**Hand-over after the customer visit: take-out robot for injection moulding machines**

The customer moulds technical parts. Today an operator opens the guard, lifts out the part and its runner, and sorts them. They want a take-out robot that stands on the machine, lifts part and runner out of the open mould separately, and puts the parts down in rows beside the machine. Parts leave the mould upright and must be laid flat. We expect 300 robots a year, in the middle of the price range.

- **Load:** 3 kg for the part with its suction tooling; 0.5 kg for the runner.
- **Reach:** the tooling's centre at least 400 mm below the platen's top, and its face 700 mm from the mounting centre line toward the moving platen. Approach at least 150 mm for the part and 80 mm for the runner. Sideways travel at least 1,150 mm, with freely programmed put-down places.
- **Clearance:** the robot itself at least 100 mm above the platen's top when raised.
- **Speed:** 1 m/s sideways and vertically. One cycle every 20 s, round the clock.
- **Room:** 2,300 mm along the travel, 1,400 mm across it, and 1,700 mm above the platen, where a crane passes. The crane's hoist for this job takes 200 kg.
- **Mounting:** on top of the fixed platen, six M16 threads, three by two, at 150 by 176 mm pitch.
- **Supplies:** 220 V single phase, 1,000 W; air at 6 bar, never above 8. The tooling needs vacuum and one double-acting air circuit.
- **Safety:** it works in a fence with a door, and its stop signals link with the machine's as in EUROMAP 67. The mould must not close on it. An emergency stop must not drop the part, and a raised arm must not fall when the air fails.

The air in the shop carries oil mist and plastic dust. The setters change moulds weekly and want to reset the travels with hand tools.

**Design reasoning**

**What the mould and the crane leave**

Part and runner leave the mould together but go to different places, so I give each its own arm. Both hang from a crosswise beam on one carriage, which runs sideways along a traverse beam. Only the sideways travel needs free stopping places, so only it gets a servo. The other motions run between two stops, and air cylinders do that for less than servos would cost.

A telescopic arm would be lower, but needs a second rail and a belt in each arm. A single-stage arm with 650 mm of stroke and rail blocks 188 mm apart needs about 900 mm of rail. With a 1,050 mm profile and its drag chain it stands 1,533 mm above the platen, under the crane's 1,700. I take the single stage.

The foot takes the six M16 bolts. At the far end the carriage, about 62 kg, hangs some 1.17 m from the foot's centre: 62 × 9.81 × 1.17 = 0.71 kN m. The traverse beam with its rails, about 60 kg at 0.6 m, adds 0.35. If the far pair of bolts took that alone over the foot's edge, 332 mm away, each would carry 1.6 kN. A blow on the buffer, 4 kN at 505 mm, adds 3.0, and the arms' overhang 0.5: 5.1 kN, against a proof load of 91 for M16 in 8.8. The pedestal is a welded box of 5 mm sides and 4 mm webs in S235; 300 a year don't justify a casting pattern. Welding warps it, so foot and top start at 22 mm and are faced to 20 afterwards.

The traverse beam is a hot-finished steel tube, 150 × 100 × 8. Its underside is milled first, then both rail seats in one set-up, 2 mm deep, with a shoulder for each size 20 rail. The M10 screws to the pedestal are reached through 20 mm holes in the tube's top.

**A carriage that carries its motor**

A fixed motor would need an endless belt of about 3.6 m, with a return run past the carriage. I clamp an open 8 mm-pitch belt at both ends of the beam, and let the motor ride and climb along it; that takes 2.03 m. Valves and electrics ride on the carriage anyway, so a drag chain is there already. Two 90 mm idlers lead the belt round a 28-tooth pulley, which moves 224 mm a turn.

A 400 W servo at 3,000 rpm through 9:1 gives 3,000 / 60 / 9 × 224 = 1,244 mm/s. Its push is 1.27 × 9 × 0.95 / 0.03565 = 305 N continuous and 914 N peak. Ramps of 5 m/s² need 62 × 5 = 310 N, so 1,300 mm takes about 1.3 s. The belt is drawn to 500 N. Near an end the short span gives up nearly all the driving force, so ramps using the full 914 N would slacken it; I keep to 5 m/s². If control is lost, the carriage brings ½ × 62 × 1.244² = 48 J to a buffer that takes 59. The limit switch trips only there, and 914 N over the buffer's 15 mm would add 14 J. That is too much, so the switch's dogs must move inward, into the spare travel, before release.

With the product arm right out, the overhang tips the carriage by about 200 N m, and by 94 more while the arm brakes from 1.2 m/s. Over rails 100 mm apart, the two blocks under the crosswise beam may take that nearly alone: 3.2 kN each with the weight. But the carriage travels with the arm home, which leaves about 167 N m, or 2.0 kN a block. The blocks are rated 17.8 kN: (17.8 / 2.0)³ × 50 km is about 35,000 km, against some 4,100 km a year.

**Two arms on one crosswise beam**

The crosswise beam is a 60 × 140 extrusion in 6063, bolted to a 15 mm carriage plate. The loaded product slide, 17 kg at 686 mm from the plate's edge, bends it about 0.04 mm. Two size 15 rails lie on its face. Cylinders of 25 bore push 240 N and pull 202 N behind it. Their brackets clamp in T-slots, so a setter shifts an approach with a spanner.

Both arms use one 55 × 32 extrusion, with a thick back for the rail, a T-slot in front and a hollow for hoses. At 600 lengths a year it earns its own die. The product arm with its load weighs about 10.2 kg. Its 32 bore cylinder pushes 394 N down and lifts 339 N at 4.9 bar, against 100 N of weight. The runner arm's 25 bore lifts 202 N against 63 N. A block clamped in the T-slot sets the lower end. It lands on a 60 mm absorber, and a steel collar ends the stroke with 1 mm of absorber left.

The runner gripper's 20 bore cylinder closes two toothed jaws with about 20 N each. On friction alone that might not hold 0.5 kg while the arm brakes, so crossed teeth bite into the sprue.

**Laying the part flat**

A cylinder on a crank is simplest. For 90° with 37.7 mm of travel its lever at both ends is only 18.9 mm: 394 × 0.0189 = 7.4 N m, and the ends are where the load must be held. A rack on a 48-tooth pinion, module 1, keeps 24 mm throughout: 9.5 N m. With 3 kg centred 100 mm before the tool plate, braking from 1 m/s in 60 mm asks 3 × (9.81 + 8.3) × 0.144 = 7.8 N m. From 1.2 m/s it asks 9.4, which leaves nothing, so the throttles must hold the arm to 1 m/s. Two set screws stop the swing before the piston reaches its caps, and square the tool.

**When air or a gate fails**

The arms' valves have pilot checks, which trap the air. Trapped air leaks, so a 50 N spring also drives a 10 mm pin under each raised arm. The spring beats the lock's own air below 50 / 236 mm² = 2.1 bar, while the arms begin to sink near 1.5. A pressure switch drops the locks at 3.5 bar in any case.

On an emergency stop the motion valves shut, the drive brakes, and a contactor cuts its mains 0.5 s later. Vacuum stays fed, and the gripper's valve is detented. The mould may close only through relays on the arm-up switches or the safe-zone switch.

**Making, joining and reaching things**

At 300 a year, covers, light brackets and switch dogs are laser-cut and bent. Most blocks and plates are milled from 6061, with few set-ups and through holes. Pins, rack and pinion are C45. The two blue end caps are moulded in ABS; so few carry only a simple tool, so they have 1° of draft and their screw holes are drilled. Rails, cylinders, absorbers, gearbox, servo, valves and chains are bought.

Drag chains serve the carriage, the product slide and each arm; a 28 mm conduit arches to the runner slide. Wrist and gripper lines run inside the arms. All plugs on the junction box differ in size.

The pedestal is welded and faced first. Beam, rails and carriage follow, with the belt clamped at one end, led round the pulley, then tensioned. The arms are built on the bench and screwed to their blocks. For service the hood lifts off, while hoses and conduit stay on a fixed wall.

**Check against the brief**

- Part 3 kg: drives met; wrist to be tested, with the throttles also keeping the upward start soft. Runner 0.5 kg: grip to be tested.
- Tool centre 480 mm below the platen's top, face 815 mm out: met. Approaches 200 and 100 mm, travel 1,300 mm: met. Programmed places: to be tested with the hand pendant.
- Raised clearance 118 mm, at the corners of tool plate and jaws as they swing: met.
- Sideways speed 1.24 m/s: met. Vertical 1 m/s: to be tested, since hoses and throttles decide it.
- 20 s cycle: the moves are planned at 7.5 s in all, met. Round the clock: traverse rails met; the smaller rails, seals and belt to be tested, in oil mist and dust. The hood's open vents let both reach the drive and board; they need filters, and the heat inside then has to be worked out.
- Room 2,020 × 1,232 × 1,533 mm, with the traverse's drag chain at the far end: met. Mass 53 + 60 + 62 = 175 kg for pedestal, beam and carriage, of the hoist's 200: to be weighed.
- Platen bolts: met. Supply: 400 W for the drive and 100 W at 24 V, about 650 W with losses: met. Air regulated to 4.9 bar, round cylinders and fittings rated for 10; three tool couplings: met.
- Stop functions, machine signals and mould permits: wired, to be tested; the pendant with the emergency button plugs in and is still to be chosen. Resetting with hand tools: met. Raised arm when the air fails: pinned at 2.1 bar, before it sinks at 1.5, met.
- Arm and part held while someone is inside the fence: missed, both for an arm stopped partway down, which sinks after any stop as its trapped air leaks, and for the part on its suction cups and the runner in its jaws if the air fails.
- Price: not costed.

One weak spot stays open. A fully lowered arm is soft in the direction of its approach: 50 N at the tool bends it about 2.4 mm. If trials show that the suction cups can't take that up, the profile must be wider. 
Two more I can't accept, since they can hurt someone who has come in through the fence door; the model that follows still has both, and can't be released until they are cured. The pins hold only a raised arm; one stopped partway down relies on trapped air and sinks as that leaks, so each arm's cylinder needs a spring-applied rod lock. If the air under the piston leaks first, the lock has to hold 394 + 100 = 494 N on the product arm and 240 + 63 = 303 N on the runner arm. Its place on the rod is still to be worked out, and so is its air circuit: it may grip only once the arm has stopped, or the jerk could shake the part off, and the cylinder must be balanced before it opens, or the arm leaps. And if the air itself fails, the suction lets go and the part falls, so the vacuum line needs a reserve that holds the part until people are clear, yet still lets it go at put-down. Its volume follows from how fast the cups leak on the customer's parts, which has to be measured; the spare half of the ejector's valve could blow the part off. The runner's jaws lose their grip too: their closing line needs a pilot-operated check valve, and as trapped air leaks, trials must show that it grips until people are clear.

design.py (build123d, millimetres) builds the pieces and their assembly, and ends with product, the parts list, where each made piece names the folder of its shop programs. Its other words: bodies: what moves as one, the first standing still; joins: how the copies of a body hold; joints: a tree, each at 0 in the pose drawn; stops: copies that meet at the end of a range; loops: pins that close a linkage; couples: gears, screws, belts and cables; followers: pushed along until they touch; cables: drawn only; order: each copy with the way it comes from, and how far; show: about six seconds of the product at work; stands: false if it is held, hung or bolted down; mounted: what a wall, door or bench holds; along: threaded on before the wire is fixed; slings: cloth or cord fast to two bodies; yearly: how many are made in a year; spec: the ratings, loads, sizes and flows of such a product; drives: what moves each axis; tools: tool points with their payload. Part 1 of 5:

FILE: design.py
"""Take-out robot for injection moulding machines: a servo traverse, and two air-driven arms on a crosswise beam."""
import contextlib
import functools
import math

from build123d import *


# x runs along the traverse beam from its mould end, y across from its middle, z up from the foot.
LEFT, RIGHT, FRONT, BACK, DOWN, UP = (-1, 0, 0), (1, 0, 0), (0, -1, 0), (0, 1, 0), (0, 0, -1), (0, 0, 1)
BOTH = (-1, 1)
PITCH = {3: 0.5, 4: 0.7, 5: 0.8, 6: 1, 8: 1.25, 10: 1.5}  # ISO coarse threads
CLEAR = {3: 3.4, 4: 4.5, 5: 5.5, 6: 6.6, 8: 9, 10: 11}
SINK = {4: 8, 5: 9.5, 6: 11, 8: 14}  # counterbores for ISO 4762 heads
EDGE = 0.5  # lead-in chamfers
PORT = 9.73  # G1/8
PRESS = 0.02  # holes for pressed dowels and bearings are this much under size

# Pedestal
FOOT_X0, FOOT_X1, FOOT_W, FOOT_T = 137, 502, 220, 20
PLATEN_BOLTS, PLATEN_HOLE = (150, 176), 18  # pitch of the six M16 platen bolts
SIDE_T, SIDE_Y, SIDE_LEAN, SIDE_H = 5, 60, 2, 327
KNEE_Z, THROAT_Z, THROAT_R, NOSE_X, NOSE_Z = 213, 228, 45, 1458, 298
WEB_T, WEB_INSET, WELD_GAP = 4, 5, 0.15
TOP_X0, TOP_X1, TOP_T = 96, 1504, 20
FACING = 2  # foot and top are cut this much thicker, and faced once the pedestal is welded
BEAM_BOLTS = [(x, y) for x in (150, 450, 780, 1110, 1440) for y in (-22, 22)]
TOP_WINDOW_W, TOP_RIB = 90, 60

# Traverse beam: hot-finished hollow section 150 x 100 x 8, straightened to 1 mm before it is milled
BEAM_L, BEAM_W, BEAM_H, BEAM_WALL, BEAM_R = 1830, 150, 100, 8, 12
BEAM_SEAT, BEAM_SEAT_OVER = 2, 6  # its underside is milled where it lies on the pedestal, and this far beyond
BEAM_Z = FOOT_T + SIDE_H + TOP_T - BEAM_SEAT
BEAM_TOP = BEAM_Z + BEAM_H
ACCESS_D = 20
RAIL_PITCH = 60
RAIL_20 = dict(w=20, h=17.5, waist=14.6, hole=6, head=9.5, sink=8.5, top=30, gap=4.6, wide=44, screw=5)
RAIL_15 = dict(w=15, h=12.5, waist=11, hole=4.5, head=7.5, sink=5.3, top=24, gap=4.5, wide=34, screw=4)
TRAVERSE_RAIL_X, TRAVERSE_RAIL_L, TRAVERSE_RAIL_Y = 867, 1710, 50
RAIL_SEAT = 2  # both seats are milled in one set-up, and each rail is set against its seat's inner shoulder
RAIL_Z = BEAM_TOP - RAIL_SEAT
TRAVERSE_STROKE, LIMITS = 1300, (-4, 1303)  # at the limits the limit switch's rim reaches its dog and the carriage meets a buffer
END_PLATE_T, END_PLATE_W, END_PLATE_H, END_SCREW_X, END_SCREW_Z = 20, 147, 96, -12, (31, 72)
THIN, BRACKET_T = 1.5, 3  # sheet of covers and of brackets
END_COVER_L, END_COVER_LOW = 80, 45
AIR_WAY, AIR_Y, AIR_Z, AIR_OUT_X = 16, 8, 420, 1010  # the air line runs inside the beam
GUARD_Y0, GUARD_Y1, GUARD_X1, GUARD_Z, GUARD_H, GUARD_EAR = -60, 20, -4, 200, 160, 35
GUARD_HOLE, GUARD_GRID, GAUGE_WINDOW = 5, (12, 15), 30
GUARD_SCREWS, GUARD_SCREW_Z = (-35, -5), 383
FILTER_AT, FILTER_SCREWS = (-45, -20, 345), (-14, 14)
FILTER_SCREW_Z = 85  # above the filter's ports
CAP_X, CAP_L, CAP_WALL, CAP_PLAY, CAP_DRAFT = 1814, 104, 3, 0.45, 1
CAP_TOP, CAP_UNDER, CAP_TIP = 66, 44, (-9, 31)
CAP_SCREW_X, CAP_SCREW_Y = 9, 52

# Belt: HTD 8M, 20 wide, on edge over the beam's middle
BELT_PITCH, BELT_W, BELT_BACK, BELT_LAND, BELT_Z = 8, 20, 1.55, 0.69, 497
BELT_TOOTH = ((-2.8, 0), (-2.3, 2), (-1, 3.3), (1, 3.3), (2.3, 2), (2.8, 0))
CLAMP_X, CLAMP_L, CLAMP_H, CLAMP_T = (44, 1748), 48, 34, 10
CLAMP_SCREWS = [(x, z) for x in (-12, 12) for z in (-12, 12)]
GROOVE_R, GROOVE_TIP = 2.6, 0.8  # groove H8M, ISO 13050: 5.2 wide, 3.6 deep, with round tips
CLAMP_GROOVE_R, CLAMP_GROOVE_SUNK = 3, 0.4
ANCHOR_L, ANCHOR_T, ANCHOR_SCREWS = 80, 20, (-31, 31)
TENSION_X, TENSION_L, TENSION_W, TENSION_H = 1750, 85, 70, 55
TENSION_CHANNEL, TENSION_SCREWS, JACK_NUT_SINK = (58, 34), [(x, y) for x in (10, 48) for y in (-26, 26)], (20, 10)
SLIDER_T, SLIDER_HEAD = 14, (25, 47)
JACK_L, JACK_IN = 90, 12
BUFFER = dict(d=20, body=75, stroke=15, rod=6, cap=(18, 12))  # takes 59 J; 62 kg at 1.24 m/s bring 48 J, and press on it with 4 kN
BUFFER_Y, BUFFER_Z, BUFFER_BOSS = 52, 40, 18
POST_X, POST_W, POST_WALL, POST_FOOT, POST_SCREWS, POST_SINK = 1735, 32, 20, (74, 16), (38, 62), 3
TRAVERSE_RANGE = (LIMITS[0] - BUFFER["stroke"], LIMITS[1] + BUFFER["stroke"])
DOG_X, DOG_Y, DOG_L, DOG_H, DOG_FOOT, DOG_FLAG, DOG_SCREWS = 200, -11, 60, 18, 21, 14, (-20, 20)
ZONE_X, ZONE_L, ZONE_SCREWS, ZONE_SLOT = 1485, 290, (-100, 100), 40  # the release zone's dog runs on past the end of the travel
LIMIT_AT, LIMIT_DOG_L, LIMIT_DOG_SCREWS = (392, 16), 20, (-5, 5)  # the limit switch has a lane of its own, behind the belt

# Drag chains: outside height and width, link pitch, bend radius
TRAVERSE_CHAIN = dict(high=35, wide=75, pitch=45, r=75, side=3.5)
CROSS_CHAIN = dict(high=35, wide=40, pitch=30, r=87, side=3.5)
ARM_CHAIN = dict(high=25, wide=33, pitch=30, side=3.5, rows=(-7, 7))  # four screws in each foot
LUG_L, LUG_T, LUG_EDGE = 30, 2.5, 8.5
TRAY_X0, TRAY_X1, TRAY_Y, TRAY_W, TRAY_H, TRAY_FLOOR = 1060, 1790, 202, 85, 30, 372
TRAY_ARM_X, TRAY_ARM_W, TRAY_ARM_T, TRAY_ARM_SCREWS = (1170, 1620), 40, 5, (412, 438)
CHAIN_FIXED_X, CHAIN_BEND_X, CHAIN_RISE_X, CHAIN_RISE_R, CHAIN_RISE, CHAIN_LAST = 1130, 1195, 900, 2000, 14, 30
JUNCTION_X, JUNCTION, JUNCTION_SCREWS = 800, (120, 60, 100), (-35, 35)
GLAND_Z, CHAIN_LANES = (-31, 0, 31), ((22, 8), (8, 9), (-6, 8), (-21, 10))  # mains, moulding machine, pendant and air: place across the chain, diameter
CABLE_CLAMP_X, CABLE_CLAMP, CABLE_CLAMP_SCREWS = 1087, (14, 75, 28), (-32, 32)
BEAM_EARTH_X, BEAM_EARTH_Z, TRAY_EARTH = (815, 1045), 392, (1069, -33)
# No two sockets have the same shell, so no plug fits another's. Shell, poles, the junction box's wall, and the place in it
SOCKETS = {"Machine": (28, 20, LEFT, (-60, 30, -20)), "Pendant": (24, 14, LEFT, (-60, 30, 24)), "Mains": (20, 3, DOWN, (-40, 30, -50)), "Fence": (12, 4, DOWN, (40, 26, -50))}

# Carriage
BLOCK_X, BLOCK_20_SCREWS = (70, 365), [(x, y) for x in (-18, 18) for y in (-16, 16)]
RISER = (70, 44, 24)
RISER_SINK = 9  # counterbores of the screws that go through plate and risers into the blocks
PLATE_X0, PLATE_T = 30, 15
PLATE_Z = RAIL_Z + RAIL_20["top"] + RISER[2]
PLATE_TOP = PLATE_Z + PLATE_T
HOUSING_X0, HOUSING_X1, HOUSING_Y0, HOUSING_Y1, HOUSING_Z0, HOUSING_Z1 = 104, 405, -75, 255, 519, 774
SLOPE_X, SLOPE_Z = 301, 656
NOTCH_Y0, NOTCH_Y1, NOTCH_Z = 158, 246, 624
END_SCREWS_X, SIDE_SCREWS_Y, EARTH_STUD = (119, 372), (-58, 120), (-58, 593)
FRONT_SEAM, FRONT_FLANGE, ROOF_SCREWS_X, ROOF_SCREW_Y = 0.5, 18, (122, 218), -64
LAMP_Y, LAMP_DOWN, SOUND_Y = 50, 72, (120, 137, 154)
SWITCH_Y, SWITCH_Z, SWITCH_HOLE = 0, 621, 31
WALL_T, WALL_FOOT, WALL_LIP, WALL_SCREW_X, WALL_SCREWS = 2, 19, 10, 117, (-55, 40, 135, 235)
NIP_GUARD, NIP_GUARD_Y, NIP_GUARD_FLOOR, NIP_GUARD_SCREWS = (200, 20, 39), 152, 84, (-70, 70)
NOTCH_PLATE_X, NOTCH_PLATE, NOTCH_PLATE_SCREWS = 402, (19, 100, 49), (-27, 27)  # foot, width, height
HOSE_WINDOW, CONDUIT_Y, CONDUIT_Z = (-64, 90, 655, 715), -52, 764
PULLEY_AT, PULLEY_TEETH, PULLEY_H, PULLEY_TOOTHED, PULLEY_HUB, PULLEY_Z = (218, 111), 28, 30, 24, 60, 485
PULLEY_R = PULLEY_TEETH * BELT_PITCH / 2 / math.pi
BUSH = (19, 47, 20)  # keyless locking bush
IDLER_D, IDLER_FLANGE, IDLER_H, IDLER_SEAT, IDLER_OFF = 90, 93, 25, 22, 60  # the belt's high-flex cords bend backwards round 80 at the least
BEARING = (12, 28, 8)  # 6001
BEARING_SPAN, AXLE_COLLAR, AXLE_FLANGE, AXLE_SPIGOT, AXLE_END = 22, 16, (30, 6.5), 4, 2.5
BELT_PRESS = 0.1  # the belt is drawn this far into the idlers, on which its 500 N press it
IDLER_R = IDLER_D / 2 + BELT_BACK - BELT_PRESS
IDLERS = [(PULLEY_AT[0] + s * IDLER_OFF, IDLER_R) for s in BOTH]
GEARBOX_SQUARE, GEARBOX_PILOT, GEARBOX_BOLTS, GEARBOX_FLANGE, GEARBOX_H, GEAR_RATIO = 90, 80, 100, 10, 95, 9
MOTOR_SQUARE, MOTOR_PILOT, MOTOR_BOLTS, MOTOR_SHAFT, MOTOR_FLANGE, MOTOR_H = 60, 50, 70, 14, 7, 118  # 400 W servo, 60 flange
SENSOR_X, SENSOR_Y, SENSOR_BRACKET, SENSOR_OFF, SENSOR, SENSOR_Z = 242, -28, (80, 39, 22), (-20, 20), (18, 18, 26), 485
SENSOR_SCREW_Z, SENSOR_LEAD_Y = (6, 20), -25
PANEL_STUDS, PANEL_STUD_Z = {"mains": 158, "to hood": 174, "to carriage": 190}, 716  # earth studs
WALL_STUD, PLATE_EARTH = (120, 716), (275, 195)
PANEL_X, PANEL_Y0, PANEL_Y1, PANEL_H, PANEL_T, PANEL_FOOT, PANEL_SCREWS = 146, 150, 250, 195, 2, 22, (160, 202, 241)
DRIVE_AT, DRIVE, DRIVE_SCREWS = (222, 640), (44, 115, 150), ((0, -81), (0, 81))  # its plugs face along the beam, with 80 mm free before it
DRIVE_PLUGS, DRIVE_PLUG = {"mains": -48, "motor": -16, "control": 16, "encoder": 48}, (14, 20, 26)
SUPPLY_AT, SUPPLY, SUPPLY_SCREWS = (172, 640), (30, 97, 129), ((0, -45), (0, 45))  # on its narrow side
CONTACTOR_AT, CONTACTOR, CONTACTOR_SCREWS = (318, 128), (45, 58, 58), ((0, -35), (0, 35))
SAFETY_AT, SAFETY, SAFETY_SCREWS = (224, 32), (45, 111, 76), ((0, -44), (0, 44))
MANIFOLD_AT, MANIFOLD, MANIFOLD_SCREWS, VALVE_PITCH = (148, 14), (48, 166, 24), ((0, -77), (-14, 77)), 15.5
VALVE_TUBES, FITTINGS = (10, 4, 4, 10, 6, 6, 6, 6, 6), {4: 10, 6: 12, 10: 17}  # each station's tube, and how wide its push-in fittings are
MANIFOLD_TAIL, AIR_INLET, PRESSURE_AT, PRESSURE_SWITCH = 47, (13, 118), (5, 94), (20, 35)  # the supply plate
EJECTOR_AT, EJECTOR, EJECTOR_SCREWS = (215, -12), (80, 20, 30), ((-34, 0), (34, 0))
BOARD_AT, BOARD, BOARD_SCREWS, STANDOFF_H = (329, 14), (110, 160, 1.6), [(x, y) for x in (-50, 50) for y in (-70, 70)], 10
TERMINALS = {"machine": (-12, 73), "supply": (30, 73), "pendant": (48, 37), "lamp": (48, 4), "vacuum": (48, -10), "limit": (48, -26), "air": (48, -41), "safety": (-47, 47), "drive": (-47, 18),
             "valves": (-47, -25), "origin": (-32, -73), "safe zone": (-16, -73), "product arm": (4, -73), "runner arm": (26, -73)}  # on the board
EJECTOR_PORTS = (-18, 0, 18)
STAND_X, STAND_FOOT, STAND_T, STAND_W, STAND_SCREWS = 345, 30, 3, 75, (-25, 25)
CONDUIT_D, CONDUIT_TILT, CONDUIT_BRACKET, CONDUIT_OUT = 28, 15, (44, 56, 26), 33

# Crosswise beam: an extrusion 60 x 140
CROSS_X, CROSS_W, CROSS_H, CROSS_Y0, CROSS_Y1 = 65, 60, 140, -915, 125
CROSS_WALL, CROSS_FLANGE, CROSS_PAD = 4, 8, (10, 24)
CROSS_Z = PLATE_TOP + CROSS_H / 2
CROSS_FACE, CROSS_REAR = CROSS_X + CROSS_W / 2, CROSS_X - CROSS_W / 2
CROSS_BOLTS, CROSS_DOWELS, CROSS_DOWEL = (-50, 0, 50, 100), (-25, 115), 8
CROSS_RAIL_Y, CROSS_RAIL_L, CROSS_RAIL_Z = -488, 822, 50
SLOT_W, SLOT_LIP, SLOT_ROOM, SLOT_DEEP = 6.2, 3, 11.2, 9.2  # T-slot 6, for M6 slot nuts
CROSS_SLOT_Z = 30
CROSS_CAP_L, CROSS_CAP_LOW, CROSS_CAP_R, CROSS_CAP_WALL, TONGUE, TONGUE_SCREW = 60, 44, 34, 2.5, (20, 22), 11
CROSS_CHAIN_FIXED, CROSS_CHAIN_BEND, CROSS_CHAIN_END = -235, -728, -617
BRACKET_WALL, BRACKET_H, BRACKET_FOOT, BRACKET_SCREWS, BRACKET_GAP = 20, 44, (12, 72), (42, 62), 47
CROSS_CYLINDER_OFF, CROSS_ABSORBER_OFF = 35, 72  # behind the beam
CROSS_STROKE = {"product": 200, "runner": 100}

# Slides. Their pieces are drawn about the arm's axis, with +y toward the arm's cylinder.
ARM_Y, ARM_SIDE = {"product": -559, "runner": -337}, {"product": -1, "runner": 1}
SLIDE_T, SLIDE_Y0, SLIDE_Y1, SLIDE_Z0, SLIDE_Z1 = 12, -45, 84, 420, 722
PROFILE_X, PROFILE_Y, PROFILE_L, ARM_Z = 55, 32, 1050, 360
SLIDE_X = CROSS_FACE + RAIL_15["top"] + SLIDE_T / 2
ARM_X = SLIDE_X + SLIDE_T / 2 + RAIL_15["top"] + PROFILE_X / 2
CROSS_BLOCKS, ARM_BLOCKS, BLOCK_15_SCREWS = (-35, 75), (505, 693), 13
YOKE_Z, YOKE_T, YOKE_X1, YOKE_INNER, YOKE_R, YOKE_SCREWS = 518, 30, 64, (31, 22), 20, (31, 53, 75)
CYLINDER_Y, ABSORBER_X, UP_ABSORBER_Y, ARM_SWITCH_AT = 55, 46.5, 32, (47, 63)
COVER_Z0, COVER_Z1, COVER_END = 468, 716, {"product": -18, "runner": -5}
COVER_EDGE_SCREWS, COVER_YOKE_SCREWS, COVER_SIDE_SCREW = (605, 690), (-12, 6), 46
LOCK_Z, LOCK, LOCK_SCREWS, LOCK_PIN, LOCK_STROKE = 440, (34, 56), [(y, z) for y in (-11, 11) for z in (-11, 11)], 10, 10
THROTTLES = ((-32, 480), (-32, 510))
BRIDGE_T, BRIDGE_X0, BRIDGE_Y, BRIDGE_TAIL, BRIDGE_SCREWS = 8, 8, (-36, 45), (-30, -14), (-28, 4, 37)
LUG_Y, DRIVE_LUG_T, DRIVE_LUG_X, DRIVE_LUG_SCREWS, DRIVE_LUG_END = -25, 15, (-49, 14), (-20, 4), 17
LUG_TIE_Z, LUG_TIE_T, LUG_TIE_Y, LUG_TIE_SCREWS = 525, 12, (-45, -17), (-38, -24)
TERMINAL_BOX_AT, TERMINAL_BOX, TERMINAL_BOX_SCREWS = (104, 17), (28, 50, 25), (-16, 16)
ARM_CHAIN_R, ARM_CHAIN_BEND, ARM_CHAIN_FIXED = {"product": 65, "runner": 55}, 1455, 800
CHAIN_POST_H, CHAIN_POST_DEEP, CHAIN_POST_PLAY = 215, 27, 1.5
POST_FOOT_T, POST_FOOT_HEEL, POST_FOOT_W, POST_FOOT_SCREWS = 5, 24, 46, ((-16, -10), (-16, 10), (19, 0))
RUNNER_CONDUIT_Z = 903
ARM_STROKE, ARM_CYLINDER_STROKE, ARM_BORE = 650, 750, {"product": 32, "runner": 25}
ROUND_CYLINDER = {25: (27, 30, 10), 32: (34, 36, 12)}  # barrel, end caps, rod
NOSES = {25: (22, 1.5, 29), 32: (24, 2, 32)}  # by bore: the nose's thread, its pitch, and its nut's flats
NOSE_L, NOSE_NUT, ROD_THREAD, ROD_END, ROD_REACH, CYLINDER_CAP, PISTON = 22, 8, 10, 22, 28, 22, 20  # rod M10 x 1.25
FLOAT_D, FLOAT_L, FLOAT_STUD, FLOAT_IN = 24, 30, 17, 10  # floating joint: body, stud, and how far the rod goes in
TIES_Z, TIE_PAIR, HOSE_D = (785, 960, 1120, 1275), (-4, 4), 10
DOWN_ABSORBER = dict(d=20, body=205, stroke=60, rod=10, cap=(18, 16))
UP_ABSORBER = dict(d=14, body=90, stroke=20, rod=4, cap=(12, 10))
CROSS_ABSORBER = dict(d=20, body=105, stroke=30, rod=6, cap=(18, 12))
ABSORBER_TOP, ABSORBER_SPARE = 783, 1  # a stop collar ends each stroke while its absorber has this much left
COLLARS = {20: (26, BRACKET_GAP), 14: (18, 30)}  # by thread: across and long

# Arms
PROFILE_PORTS = [(x, y) for x in (-22, 22) for y in (-10, 10)]
PROFILE_ROOM = (-16, 15, 26)  # the hollow that the hoses run in
ARM_RAIL_Z, ARM_RAIL_L = 937, 930
CATCH, CATCH_Z, CATCH_SCREWS = (12, 15, 26), 458.5, (-6.5, 6.5)
STOP, STOP_SCREWS, STOP_SINK, DOWN_STOP_Z = (28, 25, 36), (-9, 9), 11, 1211
UP_STOP_H, UP_STOP_Y1, UP_STOP_Z = 22, 68, 449
ARM_TOP = ARM_Z + PROFILE_L
STOP_SET = ARM_STROKE - (DOWN_STOP_Z - STOP[2] / 2 - ABSORBER_TOP + DOWN_ABSORBER["stroke"] - ABSORBER_SPARE)  # the stop goes up by this for the full stroke
TOP_BRACKET_H, TOP_BRACKET_FOOT, TOP_BRACKET_T, ARM_CHAIN_END = 66, 35, 2.5, 1452
HOSE_SLOT = (18, 52)
END_T, END_Y1 = 12, 68

# Wrist
FLIP_SQUARE, FLIP_L, FLIP_BOLTS, FLIP_STROKE, FLIP_ROD, FLIP_SHOULDER = 47, 84, 32.5, 40, 12, 7  # compact cylinder 32, ISO 21287
FLIP_SPARE = 1  # the stop screws end the swing before the piston meets its caps
FLIP_Z = ARM_Z - END_T - FLIP_L
WRIST_BLOCK, WRIST_Y0, WRIST_Y1, RACK_SLOT = (49, 38), -24, 35, (18, -17)
CHEEK_T, CHEEK_Z0, CHEEK_Z1, CHEEK_SCREWS, CHEEK_SCREW_Z = 8, 150, 258, (-7, 26), 238
CHEEK_DOWEL, CHEEK_DOWEL_Z = 5, 250
STOP_PLATE_T, STOP_PLATE_Z, STOP_PLATE_SCREWS = 8, (139, 211), (160, 204)
FLIP_STOPS, FLIP_STOP_L, FLIP_HEEL = {0: (-15, 26), 90: (15, -24)}, 45, 31  # by the wrist's angle: x, and the height over the pivot
PIVOT_Y, PIVOT_Z, PIVOT_D, PIVOT_PLAY = -12, 170, 12, 0.03
MODULE, PINION_TEETH, PINION_W, BACKLASH = 1, 48, 20, 0.1
PINION_R = MODULE * PINION_TEETH / 2
RACK_W, RACK_BACK, RACK_Z0, RACK_HEAD, RACK_TEETH = 16, 22, 119, (12, -8), (-15, 4)
ROLLER_D, ROLLER_PIN = 12, 6
FLIP_W, FLIP_EAR, FLIP_WEB, FLIP_DOWEL, WRIST_BUSH = 48.6, 17, (26, 36), (5, 12), (12, 14, 12)
TOOL_PLATE, TOOL_SCREWS = (90, 8, 55), [(x, z) for x in (-17, 17) for z in (-9, 9)]
TOOL_HOLES = [(x, z) for x in (-35, 0, 35) for z in (-19, 0, 19) if x or z] + [(x, z) for x in (-22, 22) for z in (-21, 21)]  # M5, for the suction frame
STRIP_Z, STRIP_OUT, STRIP_Y, STRIP_SCREWS, COUPLINGS, COUPLING_D = 305, 34, (-18, 54), (-2, 20), (-4, 18, 40), 12

# Runner gripper
GRIPPER_PLATE_L, ADJUSTER, ADJUSTER_SCREWS, ADJUSTER_SLOT, ADJUSTER_WEB = 88, (88, 40, 38), (-33, 33), 8, 15
GRIP_CYLINDER, GRIP_SCREWS, GRIP_STROKE, GRIP_Y = (40, 26, 84), (-14, 14), 5, 7
GRIP_Z = ARM_Z - END_T - ADJUSTER[2] - GRIP_CYLINDER[2]
HEAD_H, HEAD_ROOF, HEAD_BORE = 66, 24, 12
JAW_X, JAW_Z, JAW_T, JAW_L, JAW_HUB, JAW_PIN, JAW_PLAY, JAW_TONGUE = 13, 168, 12, 48, 6, 5, 0.1, 3.8
TOOTH_DEEP, TEETH_ACROSS, TEETH_ALONG = 0.8, (-4, -2, 0, 2, 4), (-45, -41, -37, -33, -29)  # crossed vees, which bite into the sprue
HEAD_HOLES = [(x, z) for x in (-13, 13) for z in (-8, -30)]
BAR_D, BAR_FLAT, BAR_PIN, BAR_STUD, BAR_Z = 10, 4, 4, (5, 8), 222

# Bought parts
CAP_HEAD = {3: (5.5, 2.5), 4: (7, 3), 5: (8.5, 4), 6: (10, 5), 8: (13, 6), 10: (16, 8)}  # ISO 4762: head, socket
BUTTON_HEAD = (7.6, 2.2, 2.5)  # ISO 7380, M4: head, height, socket
NUTS = {3: (5.5, 2.4), 4: (7, 3.2), 6: (10, 5.2), 8: (13, 6.8)}  # ISO 4032: flats, height
NYLON_NUTS = {3: 4, 4: 5, 8: 9.2}  # with a nylon insert: height
LOCK_NUTS = {10: (1.25, 16, 5), 12: (1, 18, 6), 14: (1.5, 21, 7), 20: (1.5, 30, 10)}  # ISO 4035: pitch, flats, height
BLOCK_20, BLOCK_15, SHORT_BLOCK_15 = (77.5, 50.5), (57, 39), (41, 23)  # over the end caps, steel body
INNER_RING = 17.1  # of a 6001
SLOT_NUT, SLOT_NUT_RIB = (16, 10.6, 5), (5.9, 0.9)
ELBOWS = {4: (5, 4, 8, 10.5, 12, 18.5), 6: (PORT, 6, 13, 12.5, 14, 21), 10: (PORT, 6, 17, 19, 17, 27)}  # by tube: thread, its length, flats, body, axis, reach
FILTER_BODY, FILTER_BOWL, FILTER_KNOB = (40, 30), (38, 110), (34, 75)
JUNCTION_WALL, JUNCTION_LID, LID_SCREWS = 3, 3, [(x, z) for x in (-30, 30) for z in (-43, 43)]
GLAND, CONDUIT_GLAND = (16, 20, 24, 9.4), (32, 36, 38, 28.4)  # thread, flats, height, bore
SOCKET_FRONT, SOCKET_REAR, NIPPLE = 13, 8.5, (5, 6)
LOCK_SPRING = 50
LAMP, LOCK_OUT, LOCK_KNOB, THROTTLE = (22, 29, 12, 42), 32, (18, 12), (14, 24, 34)
THROTTLE_BORE_Z, SUN_HUB, SUN_SCREW = 7, 36, (12, 4, 79)
SWITCH, SWITCH_BEZEL, ARM_SWITCH = (30, 25), (36, 4), (12, 62)
BARE_HEAD, FLUSH_HEAD = 8, 0.5  # of the M12 switches; the limit switch stands beside a steel block, so it is a flush one
COUPLING, PLUG = (17, 22, 14), (9, 50)
TIE = (3.6, 1.2)
LOCK_WASHER, RING_TERMINAL, JUNCTION_STUD_Y = (4.3, 8, 0.8), (0.8, 7, 17, 4.5), 16  # ring terminal: thickness, barrel from and to, and across
FUSE_HOLDER, FUSE_AT = (12, 16, 12, 33), (-14, 42)  # thread, cap, its height, length behind it
GROMMET = (11, 21, 1.5)  # bore, and its lips
WINDOW_R, EDGE_TRIM = 10, (1, 4)  # wall and lip of the trim round the hose window


# ---------------------------------------------------------------- features

def block(x0, x1, y0, y1, z0, z1, mode=Mode.ADD):
    with Locations(((x0 + x1) / 2, (y0 + y1) / 2, (z0 + z1) / 2)):
        Box(abs(x1 - x0), abs(y1 - y0), abs(z1 - z0), mode=mode)


def round_bar(d, z0, z1, mode=Mode.ADD):
    with Locations((0, 0, (z0 + z1) / 2)):
        Cylinder(d / 2, abs(z1 - z0), mode=mode)


def hexagon(flats, z0, z1, mode=Mode.ADD):
    with BuildSketch(Plane.XY.offset(z0)) as outline:
        RegularPolygon(flats / 2, 6, major_radius=False)
    extrude(outline.sketch, z1 - z0, mode=mode)


def drill(face, points, d, depth):
    """Holes that start at the points, in a face that looks that way."""
    with Locations(*[Plane(p, z_dir=face) for p in points]):
        Cylinder(d / 2, depth, align=(Align.CENTER, Align.CENTER, Align.MAX), mode=Mode.SUBTRACT)


def boss(face, points, d, height):
    with Locations(*[Plane(p, z_dir=face) for p in points]):
        Cylinder(d / 2, height, align=(Align.CENTER, Align.CENTER, Align.MIN))


def tap(face, points, d, depth, pitch=None):
    """Blind threads; the core hole runs three pitches deeper."""
    pitch = pitch or PITCH[d]
    drill(face, points, d, depth)
    drill(face, points, d - pitch, depth + 3 * pitch)


def counterbore(face, points, screw, sunk, depth):
    drill(face, points, CLEAR[screw], depth)
    drill(face, points, SINK[screw], sunk)


def bent(plane, line, t, radii=None):
    """Section of a bent sheet: line is one of its faces, and the metal lies to the left of it."""
    near = [Vector(p) for p in line]
    ways = [(b - a).normalized() for a, b in zip(near, near[1:])]
    lefts = [Vector(-w.Y, w.X) for w in ways]
    far = [near[0] + lefts[0] * t, *[p + (a + b) * t / (1 + a.dot(b)) for p, a, b in zip(near[1:], lefts, lefts[1:])], near[-1] + lefts[-1] * t]
    with BuildSketch(plane) as section:
        Polygon(*near, *far[::-1], align=None)
        for k, radius in enumerate(radii or [t] * (len(line) - 2), 1):
            to_left = ways[k - 1].cross(ways[k]).Z > 0
            fillet(section.vertices().sort_by_distance(near[k])[0], radius + t * to_left)
            fillet(section.vertices().sort_by_distance(far[k])[0], radius + t * (not to_left))
    return section.sketch


def outline(plane, corners):
    """A closed outline through (u, v) or (u, v, radius)."""
    area = sum(a[0] * b[1] - b[0] * a[1] for a, b in zip(corners, [*corners[1:], corners[0]]))
    with BuildSketch(plane) as shape:
        Polygon(*[c[:2] for c in corners[::1 if area > 0 else -1]], align=None)
        for corner in corners:
            if len(corner) > 2:
                fillet(shape.vertices().sort_by_distance((*corner[:2], 0))[0], corner[2])
    return shape.sketch


def plate(x0, x1, y0, y1, r, plane=Plane.XY):
    return outline(plane, [(x0, y0, r), (x1, y0, r), (x1, y1, r), (x0, y1, r)])


def rail_holes(length):
    count = int((length - 14) // RAIL_PITCH) + 1
    return [(k - (count - 1) / 2) * RAIL_PITCH for k in range(count)]


def square(side):
    return [(a * side / 2, b * side / 2) for a in BOTH for b in BOTH]


def t_slot(face, middle, way):
    """Outline of a T-slot that opens in the face u = face, which looks toward way * u."""
    half = [(face + way, SLOT_W / 2), (face - way * SLOT_LIP, SLOT_W / 2), (face - way * SLOT_LIP, SLOT_ROOM / 2), (face - way * (SLOT_DEEP - 2), SLOT_ROOM / 2), (face - way * SLOT_DEEP, SLOT_ROOM / 2 - 2)]
    return [(u, middle + v) for u, v in half] + [(u, middle - v) for u, v in half[::-1]]


# ---------------------------------------------------------------- pedestal and traverse beam

def make_foot():
    half = (FOOT_X1 - FOOT_X0) / 2
    with BuildPart() as foot:
        extrude(plate(-half, half, -FOOT_W / 2, FOOT_W / 2, 3), FOOT_T)
        with GridLocations(*PLATEN_BOLTS, 3, 2):
            Hole(PLATEN_HOLE / 2)
    return foot.part


def make_pedestal_side():
    corners = [(FOOT_X0, 0), (FOOT_X1, 0), (FOOT_X1, THROAT_Z - FOOT_T, THROAT_R), (NOSE_X, NOSE_Z - FOOT_T), (TOP_X1, SIDE_H), (TOP_X0 + 3, SIDE_H), (FOOT_X0, KNEE_Z - FOOT_T, 150)]
    with BuildPart() as side:
        extrude(outline(Plane.XY, corners), SIDE_T / 2, both=True)
    return side.part


def pedestal_web(line, radii):
    """A bent strip that closes the pedestal between its leaning sides."""
    low = SIDE_Y - SIDE_T - WELD_GAP
    high = low + SIDE_H * math.tan(math.radians(SIDE_LEAN))
    with BuildPart() as web:
        extrude(bent(Plane.XZ, line, WEB_T, radii), BEAM_W / 2, both=True)
        extrude(outline(Plane.YZ, [(-low, 0), (low, 0), (high, SIDE_H), (-high, SIDE_H)]), TOP_X1, mode=Mode.INTERSECT)
    return web.part


def make_end_web():
    x = FOOT_X0 + WEB_INSET
    return pedestal_web([(TOP_X0 + 3 + WEB_INSET, SIDE_H - 1.2), (x, KNEE_Z - FOOT_T), (x, 0)], [WEB_T])


def make_under_web():
    x, up = FOOT_X1 - WEB_INSET, WEB_INSET - FOOT_T
    return pedestal_web([(x, 0), (x, THROAT_Z + up), (NOSE_X - 2, NOSE_Z + up), (TOP_X1 - 10, SIDE_H - 2.9)], [THROAT_R + WEB_INSET, WEB_T])


def make_pedestal_top():
    ribs = sorted({x for x, _ in BEAM_BOLTS})
    with BuildPart() as top:
        extrude(plate(TOP_X0, TOP_X1, -BEAM_W / 2, BEAM_W / 2, 2), TOP_T)
        for a, b in zip(ribs, ribs[1:]):  # lightening windows
            extrude(plate(a + TOP_RIB / 2, b - TOP_RIB / 2, -TOP_WINDOW_W / 2, TOP_WINDOW_W / 2, 20), TOP_T, mode=Mode.SUBTRACT)
        drill(UP, [(x, y, TOP_T) for x, y in BEAM_BOLTS], 10, TOP_T)
    return top.part


TRAVERSE_RAIL_SCREWS = [(TRAVERSE_RAIL_X + x, s * TRAVERSE_RAIL_Y) for s in BOTH for x in rail_holes(TRAVERSE_RAIL_L)]
ANCHOR_Y = BELT_BACK + ANCHOR_T / 2
DOG_SCREW_Y = DOG_Y + DOG_FOOT - 6
LIMIT_DOGS_X = [LIMIT_AT[0] + at + s * (ARM_SWITCH[0] + LIMIT_DOG_L) / 2 for s, at in zip(BOTH, LIMITS)]
DOG_HOLES = [(x, DOG_SCREW_Y) for x in [DOG_X + u for u in DOG_SCREWS] + [ZONE_X + u for u in ZONE_SCREWS]] + [(x + u, -DOG_SCREW_Y) for x in LIMIT_DOGS_X for u in LIMIT_DOG_SCREWS]


def make_traverse_beam():
    with BuildPart() as beam:
        with BuildSketch(Plane.YZ):
            with Locations((0, BEAM_H / 2)):
                RectangleRounded(BEAM_W, BEAM_H, BEAM_R)
                RectangleRounded(BEAM_W - 2 * BEAM_WALL, BEAM_H - 2 * BEAM_WALL, BEAM_R - BEAM_WALL, mode=Mode.SUBTRACT)
        extrude(amount=BEAM_L)
        cap_screws = [(CAP_X + CAP_SCREW_X, s * CAP_SCREW_Y) for s in BOTH]
        on_top = {4: cap_screws + DOG_HOLES,
                  5: TRAVERSE_RAIL_SCREWS,
                  6: [(CLAMP_X[0] + x, ANCHOR_Y) for x in ANCHOR_SCREWS] + [(TENSION_X + x, y) for x, y in TENSION_SCREWS],
                  8: [(POST_X + x, BUFFER_Y) for x in POST_SCREWS],
                  ACCESS_D: BEAM_BOLTS}
        for d, points in on_top.items():
            drill(UP, [(x, y, BEAM_H) for x, y in points], d, BEAM_WALL)
        block(TOP_X0 - BEAM_SEAT_OVER, TOP_X1 + BEAM_SEAT_OVER, -BEAM_W, BEAM_W, 0, BEAM_SEAT, Mode.SUBTRACT)
        for s in BOTH:
            y = s * (TRAVERSE_RAIL_Y + 0.5)
            x, half = TRAVERSE_RAIL_L / 2 + 9, RAIL_20["w"] / 2 + 0.5
            extrude(plate(TRAVERSE_RAIL_X - x, TRAVERSE_RAIL_X + x, y - half, y + half, 8.5, Plane.XY.offset(BEAM_H)), -RAIL_SEAT, mode=Mode.SUBTRACT)
        drill(DOWN, [(x, y, 0) for x, y in BEAM_BOLTS], CLEAR[10], BEAM_WALL)
        drill(DOWN, [(x, y, 0) for x, y in cap_screws], 4, BEAM_WALL)
        drill(BACK, [(x, BEAM_W / 2, z - BEAM_Z) for x in TRAY_ARM_X for z in TRAY_ARM_SCREWS], 6, BEAM_WALL)
        drill(BACK, [(JUNCTION_X + x, BEAM_W / 2, BEAM_H / 2) for x in JUNCTION_SCREWS], 5, BEAM_WALL)
        drill(BACK, [(x, BEAM_W / 2, BEAM_EARTH_Z - BEAM_Z) for x in BEAM_EARTH_X], 4, BEAM_WALL)
        drill(BACK, [(AIR_OUT_X, BEAM_W / 2, AIR_Z - BEAM_Z)], AIR_WAY, BEAM_WALL)
    return beam.part


def make_beam_end_plate():  # drawn from the beam's end and underside; its ear holds a buffer
    y, r, z0, ear_y, ear_z = END_PLATE_W / 2, BEAM_R - 2, (BEAM_H - END_PLATE_H) / 2, BUFFER_Y - BUFFER["d"], BEAM_H + BUFFER_Z + BUFFER["d"]
    corners = [(-y, z0, r), (y, z0, r), (y, ear_z, r), (ear_y, ear_z, r), (ear_y, z0 + END_PLATE_H, r), (-y, z0 + END_PLATE_H, r)]
    with BuildPart() as end:
        extrude(outline(Plane.YZ, corners), -END_PLATE_T)
        drill(LEFT, [(-END_PLATE_T, BUFFER_Y, BEAM_H + BUFFER_Z)], BUFFER["d"], END_PLATE_T)
        for s in BOTH:
            tap((0, s, 0), [(END_SCREW_X, s * END_PLATE_W / 2, z) for z in END_SCREW_Z], 5, 12)
        drill(LEFT, [(-END_PLATE_T, FILTER_AT[1] + y, FILTER_AT[2] + FILTER_SCREW_Z - BEAM_Z) for y in FILTER_SCREWS], 5, END_PLATE_T)
        drill(LEFT, [(-END_PLATE_T, AIR_Y, AIR_Z - BEAM_Z)], AIR_WAY, END_PLATE_T)
    return end.part


def make_end_cover():
    y, x = BEAM_W / 2, -END_COVER_L
    with BuildPart() as cover:
        extrude(bent(Plane.XY, [(-1, y), (x, y), (x, -y), (-1, -y)], THIN), BEAM_H)
        extrude(outline(Plane.XZ, [(x - 1, END_COVER_LOW), (x + 12, END_COVER_LOW), (END_SCREW_X, BEAM_H), (x - 1, BEAM_H)]), BEAM_W, both=True, mode=Mode.SUBTRACT)
        for s in BOTH:
            drill((0, s, 0), [(END_SCREW_X, s * y, z) for z in END_SCREW_Z], CLEAR[5], THIN)
        drill(LEFT, [(x, v, GUARD_SCREW_Z - BEAM_Z) for v in GUARD_SCREWS], CLEAR[4], THIN)
    return cover.part


def make_guard():
    x = THIN - END_COVER_L
    middle_x, middle_y = (x + GUARD_X1) / 2 + 2, (GUARD_Y0 + GUARD_Y1) / 2
    with BuildPart() as guard:
        extrude(bent(Plane.XY, [(GUARD_X1, GUARD_Y1), (x, GUARD_Y1), (x, GUARD_Y0), (GUARD_X1, GUARD_Y0)], THIN), GUARD_H)
        block(x, x + THIN, GUARD_Y0 + 12, GUARD_Y1 - 12, GUARD_H, GUARD_H + GUARD_EAR)
        drill(LEFT, [(x, y, GUARD_SCREW_Z - GUARD_Z) for y in GUARD_SCREWS], CLEAR[4], THIN)
        with BuildSketch(Plane.XZ):
            with Locations((middle_x, GUARD_H / 2)), GridLocations(*GUARD_GRID, 5, 10):
                Circle(GUARD_HOLE / 2)
        extrude(amount=BEAM_W, both=True, mode=Mode.SUBTRACT)
        with BuildSketch(Plane.YZ):
            with Locations((middle_y, GUARD_H / 2 - GUARD_GRID[1])), GridLocations(*GUARD_GRID, 5, 8):
                Circle(GUARD_HOLE / 2)
            with Locations((FILTER_AT[1], FILTER_AT[2] - GUARD_Z)):  # the pressure gauge is read through this
                Circle(GAUGE_WINDOW / 2)
        extrude(amount=-END_COVER_L, mode=Mode.SUBTRACT)
    return guard.part


@functools.cache
def traverse_cap_body(wall):
    """The cap's outside, or with a wall the room in it; its mouth lies on x = 0."""
    y, z = BEAM_W / 2 + CAP_PLAY + CAP_WALL - wall, BEAM_H / 2 + CAP_PLAY + CAP_WALL - wall
    lean, back = math.tan(math.radians(CAP_DRAFT)), 0.3 * wall
    side = [(0, -z), (CAP_UNDER - back, lean * CAP_UNDER - z), (CAP_L - wall, CAP_TIP[0] + 2 * back), (CAP_L - wall, CAP_TIP[1] - 2 * back), (CAP_TOP - back, z - lean * CAP_TOP), (0, z)]
    with BuildPart() as body:
        extrude(outline(Plane.XZ, side), y, both=True)
        extrude(outline(Plane.XY, [(0, -y), (CAP_L, lean * CAP_L - y), (CAP_L, y - lean * CAP_L), (0, y)]), z, both=True, mode=Mode.INTERSECT)
        fillet([e for e in body.edges() if e.center().X > 1], CAP_WALL + 2 - wall)
    return body.part


def make_traverse_cap():
    with BuildPart() as cap:
        add(traverse_cap_body(0))
        add(traverse_cap_body(CAP_WALL), mode=Mode.SUBTRACT)
        for s in BOTH:
            drill((0, 0, s), [(CAP_SCREW_X, side * CAP_SCREW_Y, s * (BEAM_H / 2 + 5)) for side in BOTH], CLEAR[4], 6)
    return cap.part


def make_belt_clamp():  # its toothed face lies on y = 0; HTD 8M
    with BuildPart() as clamp:
        block(-CLAMP_L / 2, CLAMP_L / 2, -CLAMP_T, 0, -CLAMP_H / 2, CLAMP_H / 2)
        with BuildSketch():
            with Locations((0, CLAMP_GROOVE_R - CLAMP_GROOVE_SUNK)), GridLocations(BELT_PITCH, 1, CLAMP_L // BELT_PITCH, 1):
                SlotCenterToCenter(2 * CLAMP_GROOVE_R, 2 * CLAMP_GROOVE_R, rotation=90)
        extrude(amount=CLAMP_H, both=True, mode=Mode.SUBTRACT)
        drill(FRONT, [(x, -CLAMP_T, z) for x, z in CLAMP_SCREWS], CLEAR[4], CLAMP_T)
    return clamp.part


def make_belt_anchor():  # drawn about the belt's middle
    low, top = BEAM_TOP - BELT_Z, CLAMP_H / 2
    with BuildPart() as anchor:
        block(-ANCHOR_L / 2, ANCHOR_L / 2, 0, ANCHOR_T, low, top)
        counterbore(UP, [(x, ANCHOR_T / 2, top) for x in ANCHOR_SCREWS], 6, 7, top - low)
        drill(FRONT, [(x, 0, z) for x, z in CLAMP_SCREWS], 4, ANCHOR_T)
    return anchor.part


def make_belt_slider():  # its head takes the jack rod in the belt's own line, so that the rod is only pulled
    near, far = SLIDER_HEAD
    with BuildPart() as slider:
        block(-CLAMP_L / 2, far, 0, SLIDER_T, -CLAMP_H / 2, CLAMP_H / 2)
        block(near, far, -BELT_BACK - CLAMP_T, 0, -CLAMP_H / 2, CLAMP_H / 2)
        drill(FRONT, [(x, 0, z) for x, z in CLAMP_SCREWS], 4, SLIDER_T)
        tap(RIGHT, [(far, -BELT_BACK, 0)], 8, JACK_IN + 1)
    return slider.part


def make_tension_block():  # the slider rests in its channel, with 13 mm left to take up
    (length, width), axis = TENSION_CHANNEL, [(TENSION_L, 0, BELT_Z - BEAM_TOP)]
    with BuildPart() as tension:
        extrude(plate(0, TENSION_L, -TENSION_W / 2, TENSION_W / 2, 3), TENSION_H)
        extrude(plate(-10, length, -width / 2, width / 2, 8.5, Plane.XY.offset(BELT_Z - CLAMP_H / 2 - BEAM_TOP)), TENSION_H, mode=Mode.SUBTRACT)
        block(CAP_X - TENSION_X - 2, TENSION_L, -TENSION_W, TENSION_W, 0, 5, Mode.SUBTRACT)  # room for the cap
        counterbore(UP, [(x, y, TENSION_H) for x, y in TENSION_SCREWS], 6, 12, TENSION_H)
        drill(RIGHT, axis, CLEAR[8], TENSION_L - length)
        drill(RIGHT, axis, *JACK_NUT_SINK)
    return tension.part


def make_buffer_post():  # its foot runs back in the line of the blow
    (length, thick), top = POST_FOOT, BUFFER_Z + BUFFER_BOSS
    with BuildPart() as post:
        extrude(outline(Plane.XZ, [(0, 0), (length, 0), (length, thick), (POST_WALL, thick, 6.5), (POST_WALL, top), (0, top)]), POST_W / 2, both=True)
        counterbore(UP, [(x, 0, thick) for x in POST_SCREWS], 8, POST_SINK, thick)
        drill(LEFT, [(0, 0, BUFFER_Z)], BUFFER["d"], POST_WALL)
    return post.part


def switch_dog(length, screws, slot=0):
    """Its flag passes 2 mm under a switch, which senses to 4 or 5."""
    with BuildPart() as dog:
        extrude(bent(Plane.YZ, [(-DOG_FLAG, DOG_H - 2), (0, DOG_H - 2), (0, 0), (DOG_FOOT, 0)], 2), length / 2, both=True)
        with BuildSketch():
            with Locations(*[(x, DOG_SCREW_Y - DOG_Y) for x in screws]):
                SlotCenterToCenter(slot, CLEAR[4]) if slot else Circle(CLEAR[4] / 2)
        extrude(amount=2, mode=Mode.SUBTRACT)
    return dog.part


def make_sensor_dog():
    return switch_dog(DOG_L, DOG_SCREWS)


def make_zone_dog():  # its slots set the zone to the moulding machine's width
    return switch_dog(ZONE_L, ZONE_SCREWS, ZONE_SLOT)


def make_limit_dog():
    return switch_dog(LIMIT_DOG_L, LIMIT_DOG_SCREWS)


def lug_holes(chain):
    return [s * (chain["wide"] / 2 - LUG_EDGE) for s in BOTH]


def make_chain_tray():
    y = TRAY_W / 2
    with BuildPart() as tray:
        extrude(bent(Plane.YZ, [(-y, TRAY_H), (-y, 0), (y, 0), (y, TRAY_H)], THIN), TRAY_X1 - TRAY_X0)
        drill(DOWN, [(CHAIN_FIXED_X - LUG_L / 2 - TRAY_X0, v, 0) for v in lug_holes(TRAVERSE_CHAIN)], CLEAR[4], THIN)
        drill(DOWN, [(x - TRAY_X0, v, 0) for x, v in [TRAY_EARTH, *[(CABLE_CLAMP_X, v) for v in CABLE_CLAMP_SCREWS]]], CLEAR[4], THIN)
    return tray.part


TRAY_ARM_Z = TRAY_FLOOR - THIN - TRAY_ARM_T


def make_tray_arm():
    with BuildPart() as arm:
        extrude(bent(Plane.YZ, [(0, TRAY_ARM_SCREWS[1] + 15 - TRAY_ARM_Z), (0, 0), (TRAY_Y + TRAY_W / 2 - BEAM_W / 2, 0)], TRAY_ARM_T), TRAY_ARM_W / 2, both=True)
        drill(FRONT, [(0, 0, z - TRAY_ARM_Z) for z in TRAY_ARM_SCREWS], CLEAR[6], TRAY_ARM_T)
    return arm.part


# ---------------------------------------------------------------- carriage

BLOCKS = [(x, s * TRAVERSE_RAIL_Y) for x in BLOCK_X for s in BOTH]
RISER_SCREWS = [(x + dx, y + dy) for x, y in BLOCKS for dx, dy in BLOCK_20_SCREWS]
GEARBOX_SCREWS, MOTOR_SCREWS = square(GEARBOX_BOLTS / math.sqrt(2)), square(MOTOR_BOLTS / math.sqrt(2))
SENSOR_SCREW_Y, PANEL_SCREW_X, STAND_SCREW_X = SENSOR_Y - SENSOR_BRACKET[2] + 7, PANEL_X - PANEL_FOOT + 8, STAND_X - STAND_FOOT + 10
NIP_SCREW_Y, NOTCH_SCREW_X = NIP_GUARD_Y + NIP_GUARD[1] - 7, NOTCH_PLATE_X - NOTCH_PLATE[0] + 7


def moved(origin, points):
    return [(origin[0] + u, origin[1] + v) for u, v in points]

def lying(origin, tabs):
    """The screws of a case that lies on its back, with its tabs along x."""
    return moved(origin, [(v, u) for u, v in tabs])


def make_carriage_plate():
    x1, y0, y1 = HOUSING_X1 - THIN, HOUSING_Y0 + THIN, HOUSING_Y1 - THIN
    top = lambda points: [(x, y, PLATE_T) for x, y in points]
    with BuildPart() as base:
        extrude(plate(PLATE_X0, x1, y0, y1, 4), PLATE_T)
        counterbore(UP, top(RISER_SCREWS), 5, RISER_SINK, PLATE_T)
        drill(UP, top([PULLEY_AT]), GEARBOX_PILOT, PLATE_T)
        drill(UP, top(moved(PULLEY_AT, GEARBOX_SCREWS)), 6, PLATE_T)
        counterbore(UP, top(IDLERS), 6, 6.5, PLATE_T)
        drill(DOWN, [(x, y, 0) for x, y in IDLERS], BEARING[0], AXLE_SPIGOT + EDGE)
        drill(UP, top([(CROSS_X, y) for y in CROSS_BOLTS]), 8, PLATE_T)
        drill(UP, top([(CROSS_X, y) for y in CROSS_DOWELS]), CROSS_DOWEL - PRESS, PLATE_T)
        drill(UP, top([(WALL_SCREW_X, y) for y in WALL_SCREWS] + [(PULLEY_AT[0] + x, NIP_SCREW_Y) for x in NIP_GUARD_SCREWS]), 4, PLATE_T)
        drill(UP, top([(PANEL_SCREW_X, y) for y in PANEL_SCREWS] + [(STAND_SCREW_X, TRAY_Y + y) for y in STAND_SCREWS]), 5, PLATE_T)
        drill(UP, top(moved(MANIFOLD_AT, MANIFOLD_SCREWS) + moved(EJECTOR_AT, EJECTOR_SCREWS) + [(SENSOR_X + x, SENSOR_SCREW_Y) for x in SENSOR_OFF]), 4, PLATE_T)
        drill(UP, top(lying(CONTACTOR_AT, CONTACTOR_SCREWS) + lying(SAFETY_AT, SAFETY_SCREWS) + [(NOTCH_SCREW_X, TRAY_Y + y) for y in NOTCH_PLATE_SCREWS] + [PLATE_EARTH]), 4, PLATE_T)
        drill(UP, top([LIMIT_AT]), ARM_SWITCH[0], PLATE_T)
        drill(UP, top(moved(BOARD_AT, BOARD_SCREWS)), 3, PLATE_T)
        drill(UP, top([(SENSOR_X + x, SENSOR_LEAD_Y) for x in SENSOR_OFF]), CLEAR[8], PLATE_T)  # for the switches' leads
        tap(FRONT, [(x, y0, PLATE_T / 2) for x in END_SCREWS_X], 4, 9)
        tap(BACK, [(x, y1, PLATE_T / 2) for x in END_SCREWS_X], 4, 9)
        tap(RIGHT, [(x1, y, PLATE_T / 2) for y in SIDE_SCREWS_Y], 4, 9)
    return base.part


def make_riser():
    with BuildPart() as riser:
        block(-RISER[0] / 2, RISER[0] / 2, -RISER[1] / 2, RISER[1] / 2, 0, RISER[2])
        drill(UP, [(x, y, RISER[2]) for x, y in BLOCK_20_SCREWS], CLEAR[5], RISER[2])
    return riser.part


def groove_corners():
    """One flank of a pulley's groove along x: where the root's round runs into the tip's, and where that meets the rim."""
    tip, y = PULLEY_R - BELT_LAND, GROOVE_R + GROOVE_TIP
    centre = Vector(math.sqrt((tip - GROOVE_TIP) ** 2 - y ** 2), y)
    return Vector(centre.X, GROOVE_R), centre * tip / (tip - GROOVE_TIP)


def make_pulley():  # HTD 8M, bored for the locking bush
    tip, (flank, rim) = PULLEY_R - BELT_LAND, groove_corners()
    mirrored, far = lambda p: Vector(p.X, -p.Y), rim * 1.05
    with BuildSketch() as groove:
        with BuildLine():
            ThreePointArc(flank, (flank.X - GROOVE_R, 0), mirrored(flank))
            RadiusArc(flank, rim, -GROOVE_TIP)
            RadiusArc(mirrored(flank), mirrored(rim), GROOVE_TIP)
            Polyline(rim, far, mirrored(far), mirrored(rim))
        make_face()
    with BuildPart() as pulley:
        round_bar(2 * tip, 0, PULLEY_TOOTHED)
        round_bar(PULLEY_HUB, PULLEY_TOOTHED, PULLEY_H)
        round_bar(BUSH[1], 0, PULLEY_H, Mode.SUBTRACT)
        chamfer(pulley.edges().filter_by(GeomType.CIRCLE).group_by(SortBy.RADIUS)[0].sort_by(Axis.Z)[0], EDGE)
        with BuildSketch():
            with PolarLocations(0, PULLEY_TEETH):
                add(groove.sketch)
        extrude(amount=PULLEY_TOOTHED, mode=Mode.SUBTRACT)
    return pulley.part


def turned(profile):
    """A turned piece from its half section: (diameter, z) or (diameter, z, radius) round the outline."""
    with BuildPart() as piece:
        revolve(outline(Plane.XZ, [(d / 2, *rest) for d, *rest in profile]), Axis.Z)
    return piece.part


IDLER_BORE, AXLE_D = BEARING[1] - PRESS, BEARING[0] + PRESS / 2  # N7 and m5


def make_idler():
    end, seat, floor = IDLER_H / 2, IDLER_SEAT / 2, BEARING_SPAN / 2 - BEARING[2]
    half = [(IDLER_D, seat), (IDLER_FLANGE, seat), (IDLER_FLANGE, end), (IDLER_BORE + 2 * EDGE, end), (IDLER_BORE, end - EDGE), (IDLER_BORE, floor), (BEARING[1] - 3, floor)]
    return turned(half + [(d, -z) for d, z in half[::-1]])


AXLE_TOP = PLATE_Z - BELT_Z


def make_idler_axle():  # drawn about the idler's middle
    d, end, top, (flange, thick) = AXLE_D, -BEARING_SPAN / 2, AXLE_TOP + AXLE_SPIGOT, AXLE_FLANGE
    with BuildPart() as axle:
        add(turned([(0, end - AXLE_END), (d - 2 * EDGE, end - AXLE_END), (d, end - AXLE_END + EDGE), (d, end - 1.1), (BEARING[0] - 0.5, end - 1.1), (BEARING[0] - 0.5, end), (d, end), (d, -end),  # groove: DIN 471, 12 x 1
                    (AXLE_COLLAR, -end), (AXLE_COLLAR, AXLE_TOP - thick), (flange, AXLE_TOP - thick), (flange, AXLE_TOP), (d - 0.04, AXLE_TOP), (d - 0.04, top - EDGE), (d - 0.04 - 2 * EDGE, top), (0, top)]))
        tap(UP, [(0, 0, top)], 6, 14)
    return axle.part


def make_nip_guard():  # keeps fingers from the pulley, from behind and from below
    length, foot, height = NIP_GUARD
    with BuildPart() as guard:
        extrude(bent(Plane.YZ, [(foot, 0), (0, 0), (0, -height), (-NIP_GUARD_FLOOR, -height)], THIN), length / 2, both=True)
        drill(UP, [(x, NIP_SCREW_Y - NIP_GUARD_Y, 0) for x in NIP_GUARD_SCREWS], CLEAR[4], THIN)
    return guard.part


def make_sensor_bracket():
    length, height, foot = SENSOR_BRACKET
    with BuildPart() as bracket:
        extrude(bent(Plane.YZ, [(0, -height), (0, 0), (-foot, 0)], 2), length / 2, both=True)
        drill(UP, [(x, SENSOR_SCREW_Y - SENSOR_Y, 0) for x in SENSOR_OFF], CLEAR[4], 2)
        drill(BACK, [(x, 0, SENSOR_Z - PLATE_Z + z) for x in SENSOR_OFF for z in SENSOR_SCREW_Z], CLEAR[3], 2)
    return bracket.part


def make_drive_panel():  # carries the servo drive and the supply
    face = lambda origin, points: [(0, y, z - PLATE_TOP) for y, z in moved(origin, points)]
    with BuildPart() as panel:
        extrude(bent(Plane.XZ.offset(-PANEL_Y0), [(-PANEL_FOOT, 0), (0, 0), (0, PANEL_H)], PANEL_T), PANEL_Y1 - PANEL_Y0, dir=BACK)
        drill(DOWN, [(PANEL_SCREW_X - PANEL_X, y, 0) for y in PANEL_SCREWS], CLEAR[5], PANEL_T)
        drill(RIGHT, face(DRIVE_AT, DRIVE_SCREWS) + face((0, PANEL_STUD_Z), [(y, 0) for y in PANEL_STUDS.values()]), CLEAR[4], PANEL_T)
        drill(RIGHT, face(SUPPLY_AT, SUPPLY_SCREWS), CLEAR[3], PANEL_T)
    return panel.part


def make_notch_plate():  # shuts the hood's notch up to the chain, so that no gap there passes a finger
    foot, width, height = NOTCH_PLATE
    with BuildPart() as shield:
        extrude(bent(Plane.XZ, [(-foot, 0), (0, 0), (0, height)], THIN), width / 2, both=True)
        drill(DOWN, [(NOTCH_SCREW_X - NOTCH_PLATE_X, y, 0) for y in NOTCH_PLATE_SCREWS], CLEAR[4], THIN)
    return shield.part


def traverse_chain_run():
    """Middle line of the traverse chain in x and z, from the tray to the carriage."""
    z, r = TRAY_FLOOR + TRAVERSE_CHAIN["high"] / 2, TRAVERSE_CHAIN["r"]
    with BuildLine() as run:
        lower = Line((CHAIN_FIXED_X, z), (CHAIN_BEND_X, z))
        bend = JernArc(lower @ 1, lower % 1, r, 180)
        upper = Line(bend @ 1, (CHAIN_RISE_X, z + 2 * r))
        rise = JernArc(upper @ 1, upper % 1, CHAIN_RISE_R, -CHAIN_RISE)
        last = Line(rise @ 1, rise @ 1 + (rise % 1) * CHAIN_LAST)
    return [e.edge() for e in (lower, bend, upper, rise, last)]


STAND_ALONG = Vector(-math.cos(math.radians(CHAIN_RISE)), 0, math.sin(math.radians(CHAIN_RISE)))
STAND_UP = Vector(STAND_ALONG.Z, 0, -STAND_ALONG.X)
CHAIN_TIP = traverse_chain_run()[-1] @ 1
STAND_SEAT = Vector(CHAIN_TIP.X, 0, CHAIN_TIP.Y - PLATE_TOP) - STAND_UP * TRAVERSE_CHAIN["high"] / 2


def make_chain_stand():
    ridge = STAND_SEAT + STAND_ALONG * ((STAND_X - STAND_SEAT.X) / STAND_ALONG.X)
    lip = STAND_SEAT - STAND_ALONG * 2
    with BuildPart() as stand:
        extrude(bent(Plane.XZ, [(lip.X, lip.Z), (ridge.X, ridge.Z), (STAND_X, STAND_T), (STAND_X - STAND_FOOT, STAND_T)], STAND_T), STAND_W / 2, both=True)
        drill(DOWN, [(STAND_SCREW_X, y, 0) for y in STAND_SCREWS], CLEAR[5], STAND_T)
        drill(STAND_UP, [STAND_SEAT + STAND_ALONG * LUG_L / 2 + Vector(0, y, 0) for y in lug_holes(TRAVERSE_CHAIN)], CLEAR[4], STAND_T)
    return stand.part


SLOPE_DOWN = Vector(HOUSING_X1 - SLOPE_X, 0, SLOPE_Z - HOUSING_Z1).normalized()
SLOPE_OUT = Vector(-SLOPE_DOWN.Z, 0, SLOPE_DOWN.X)
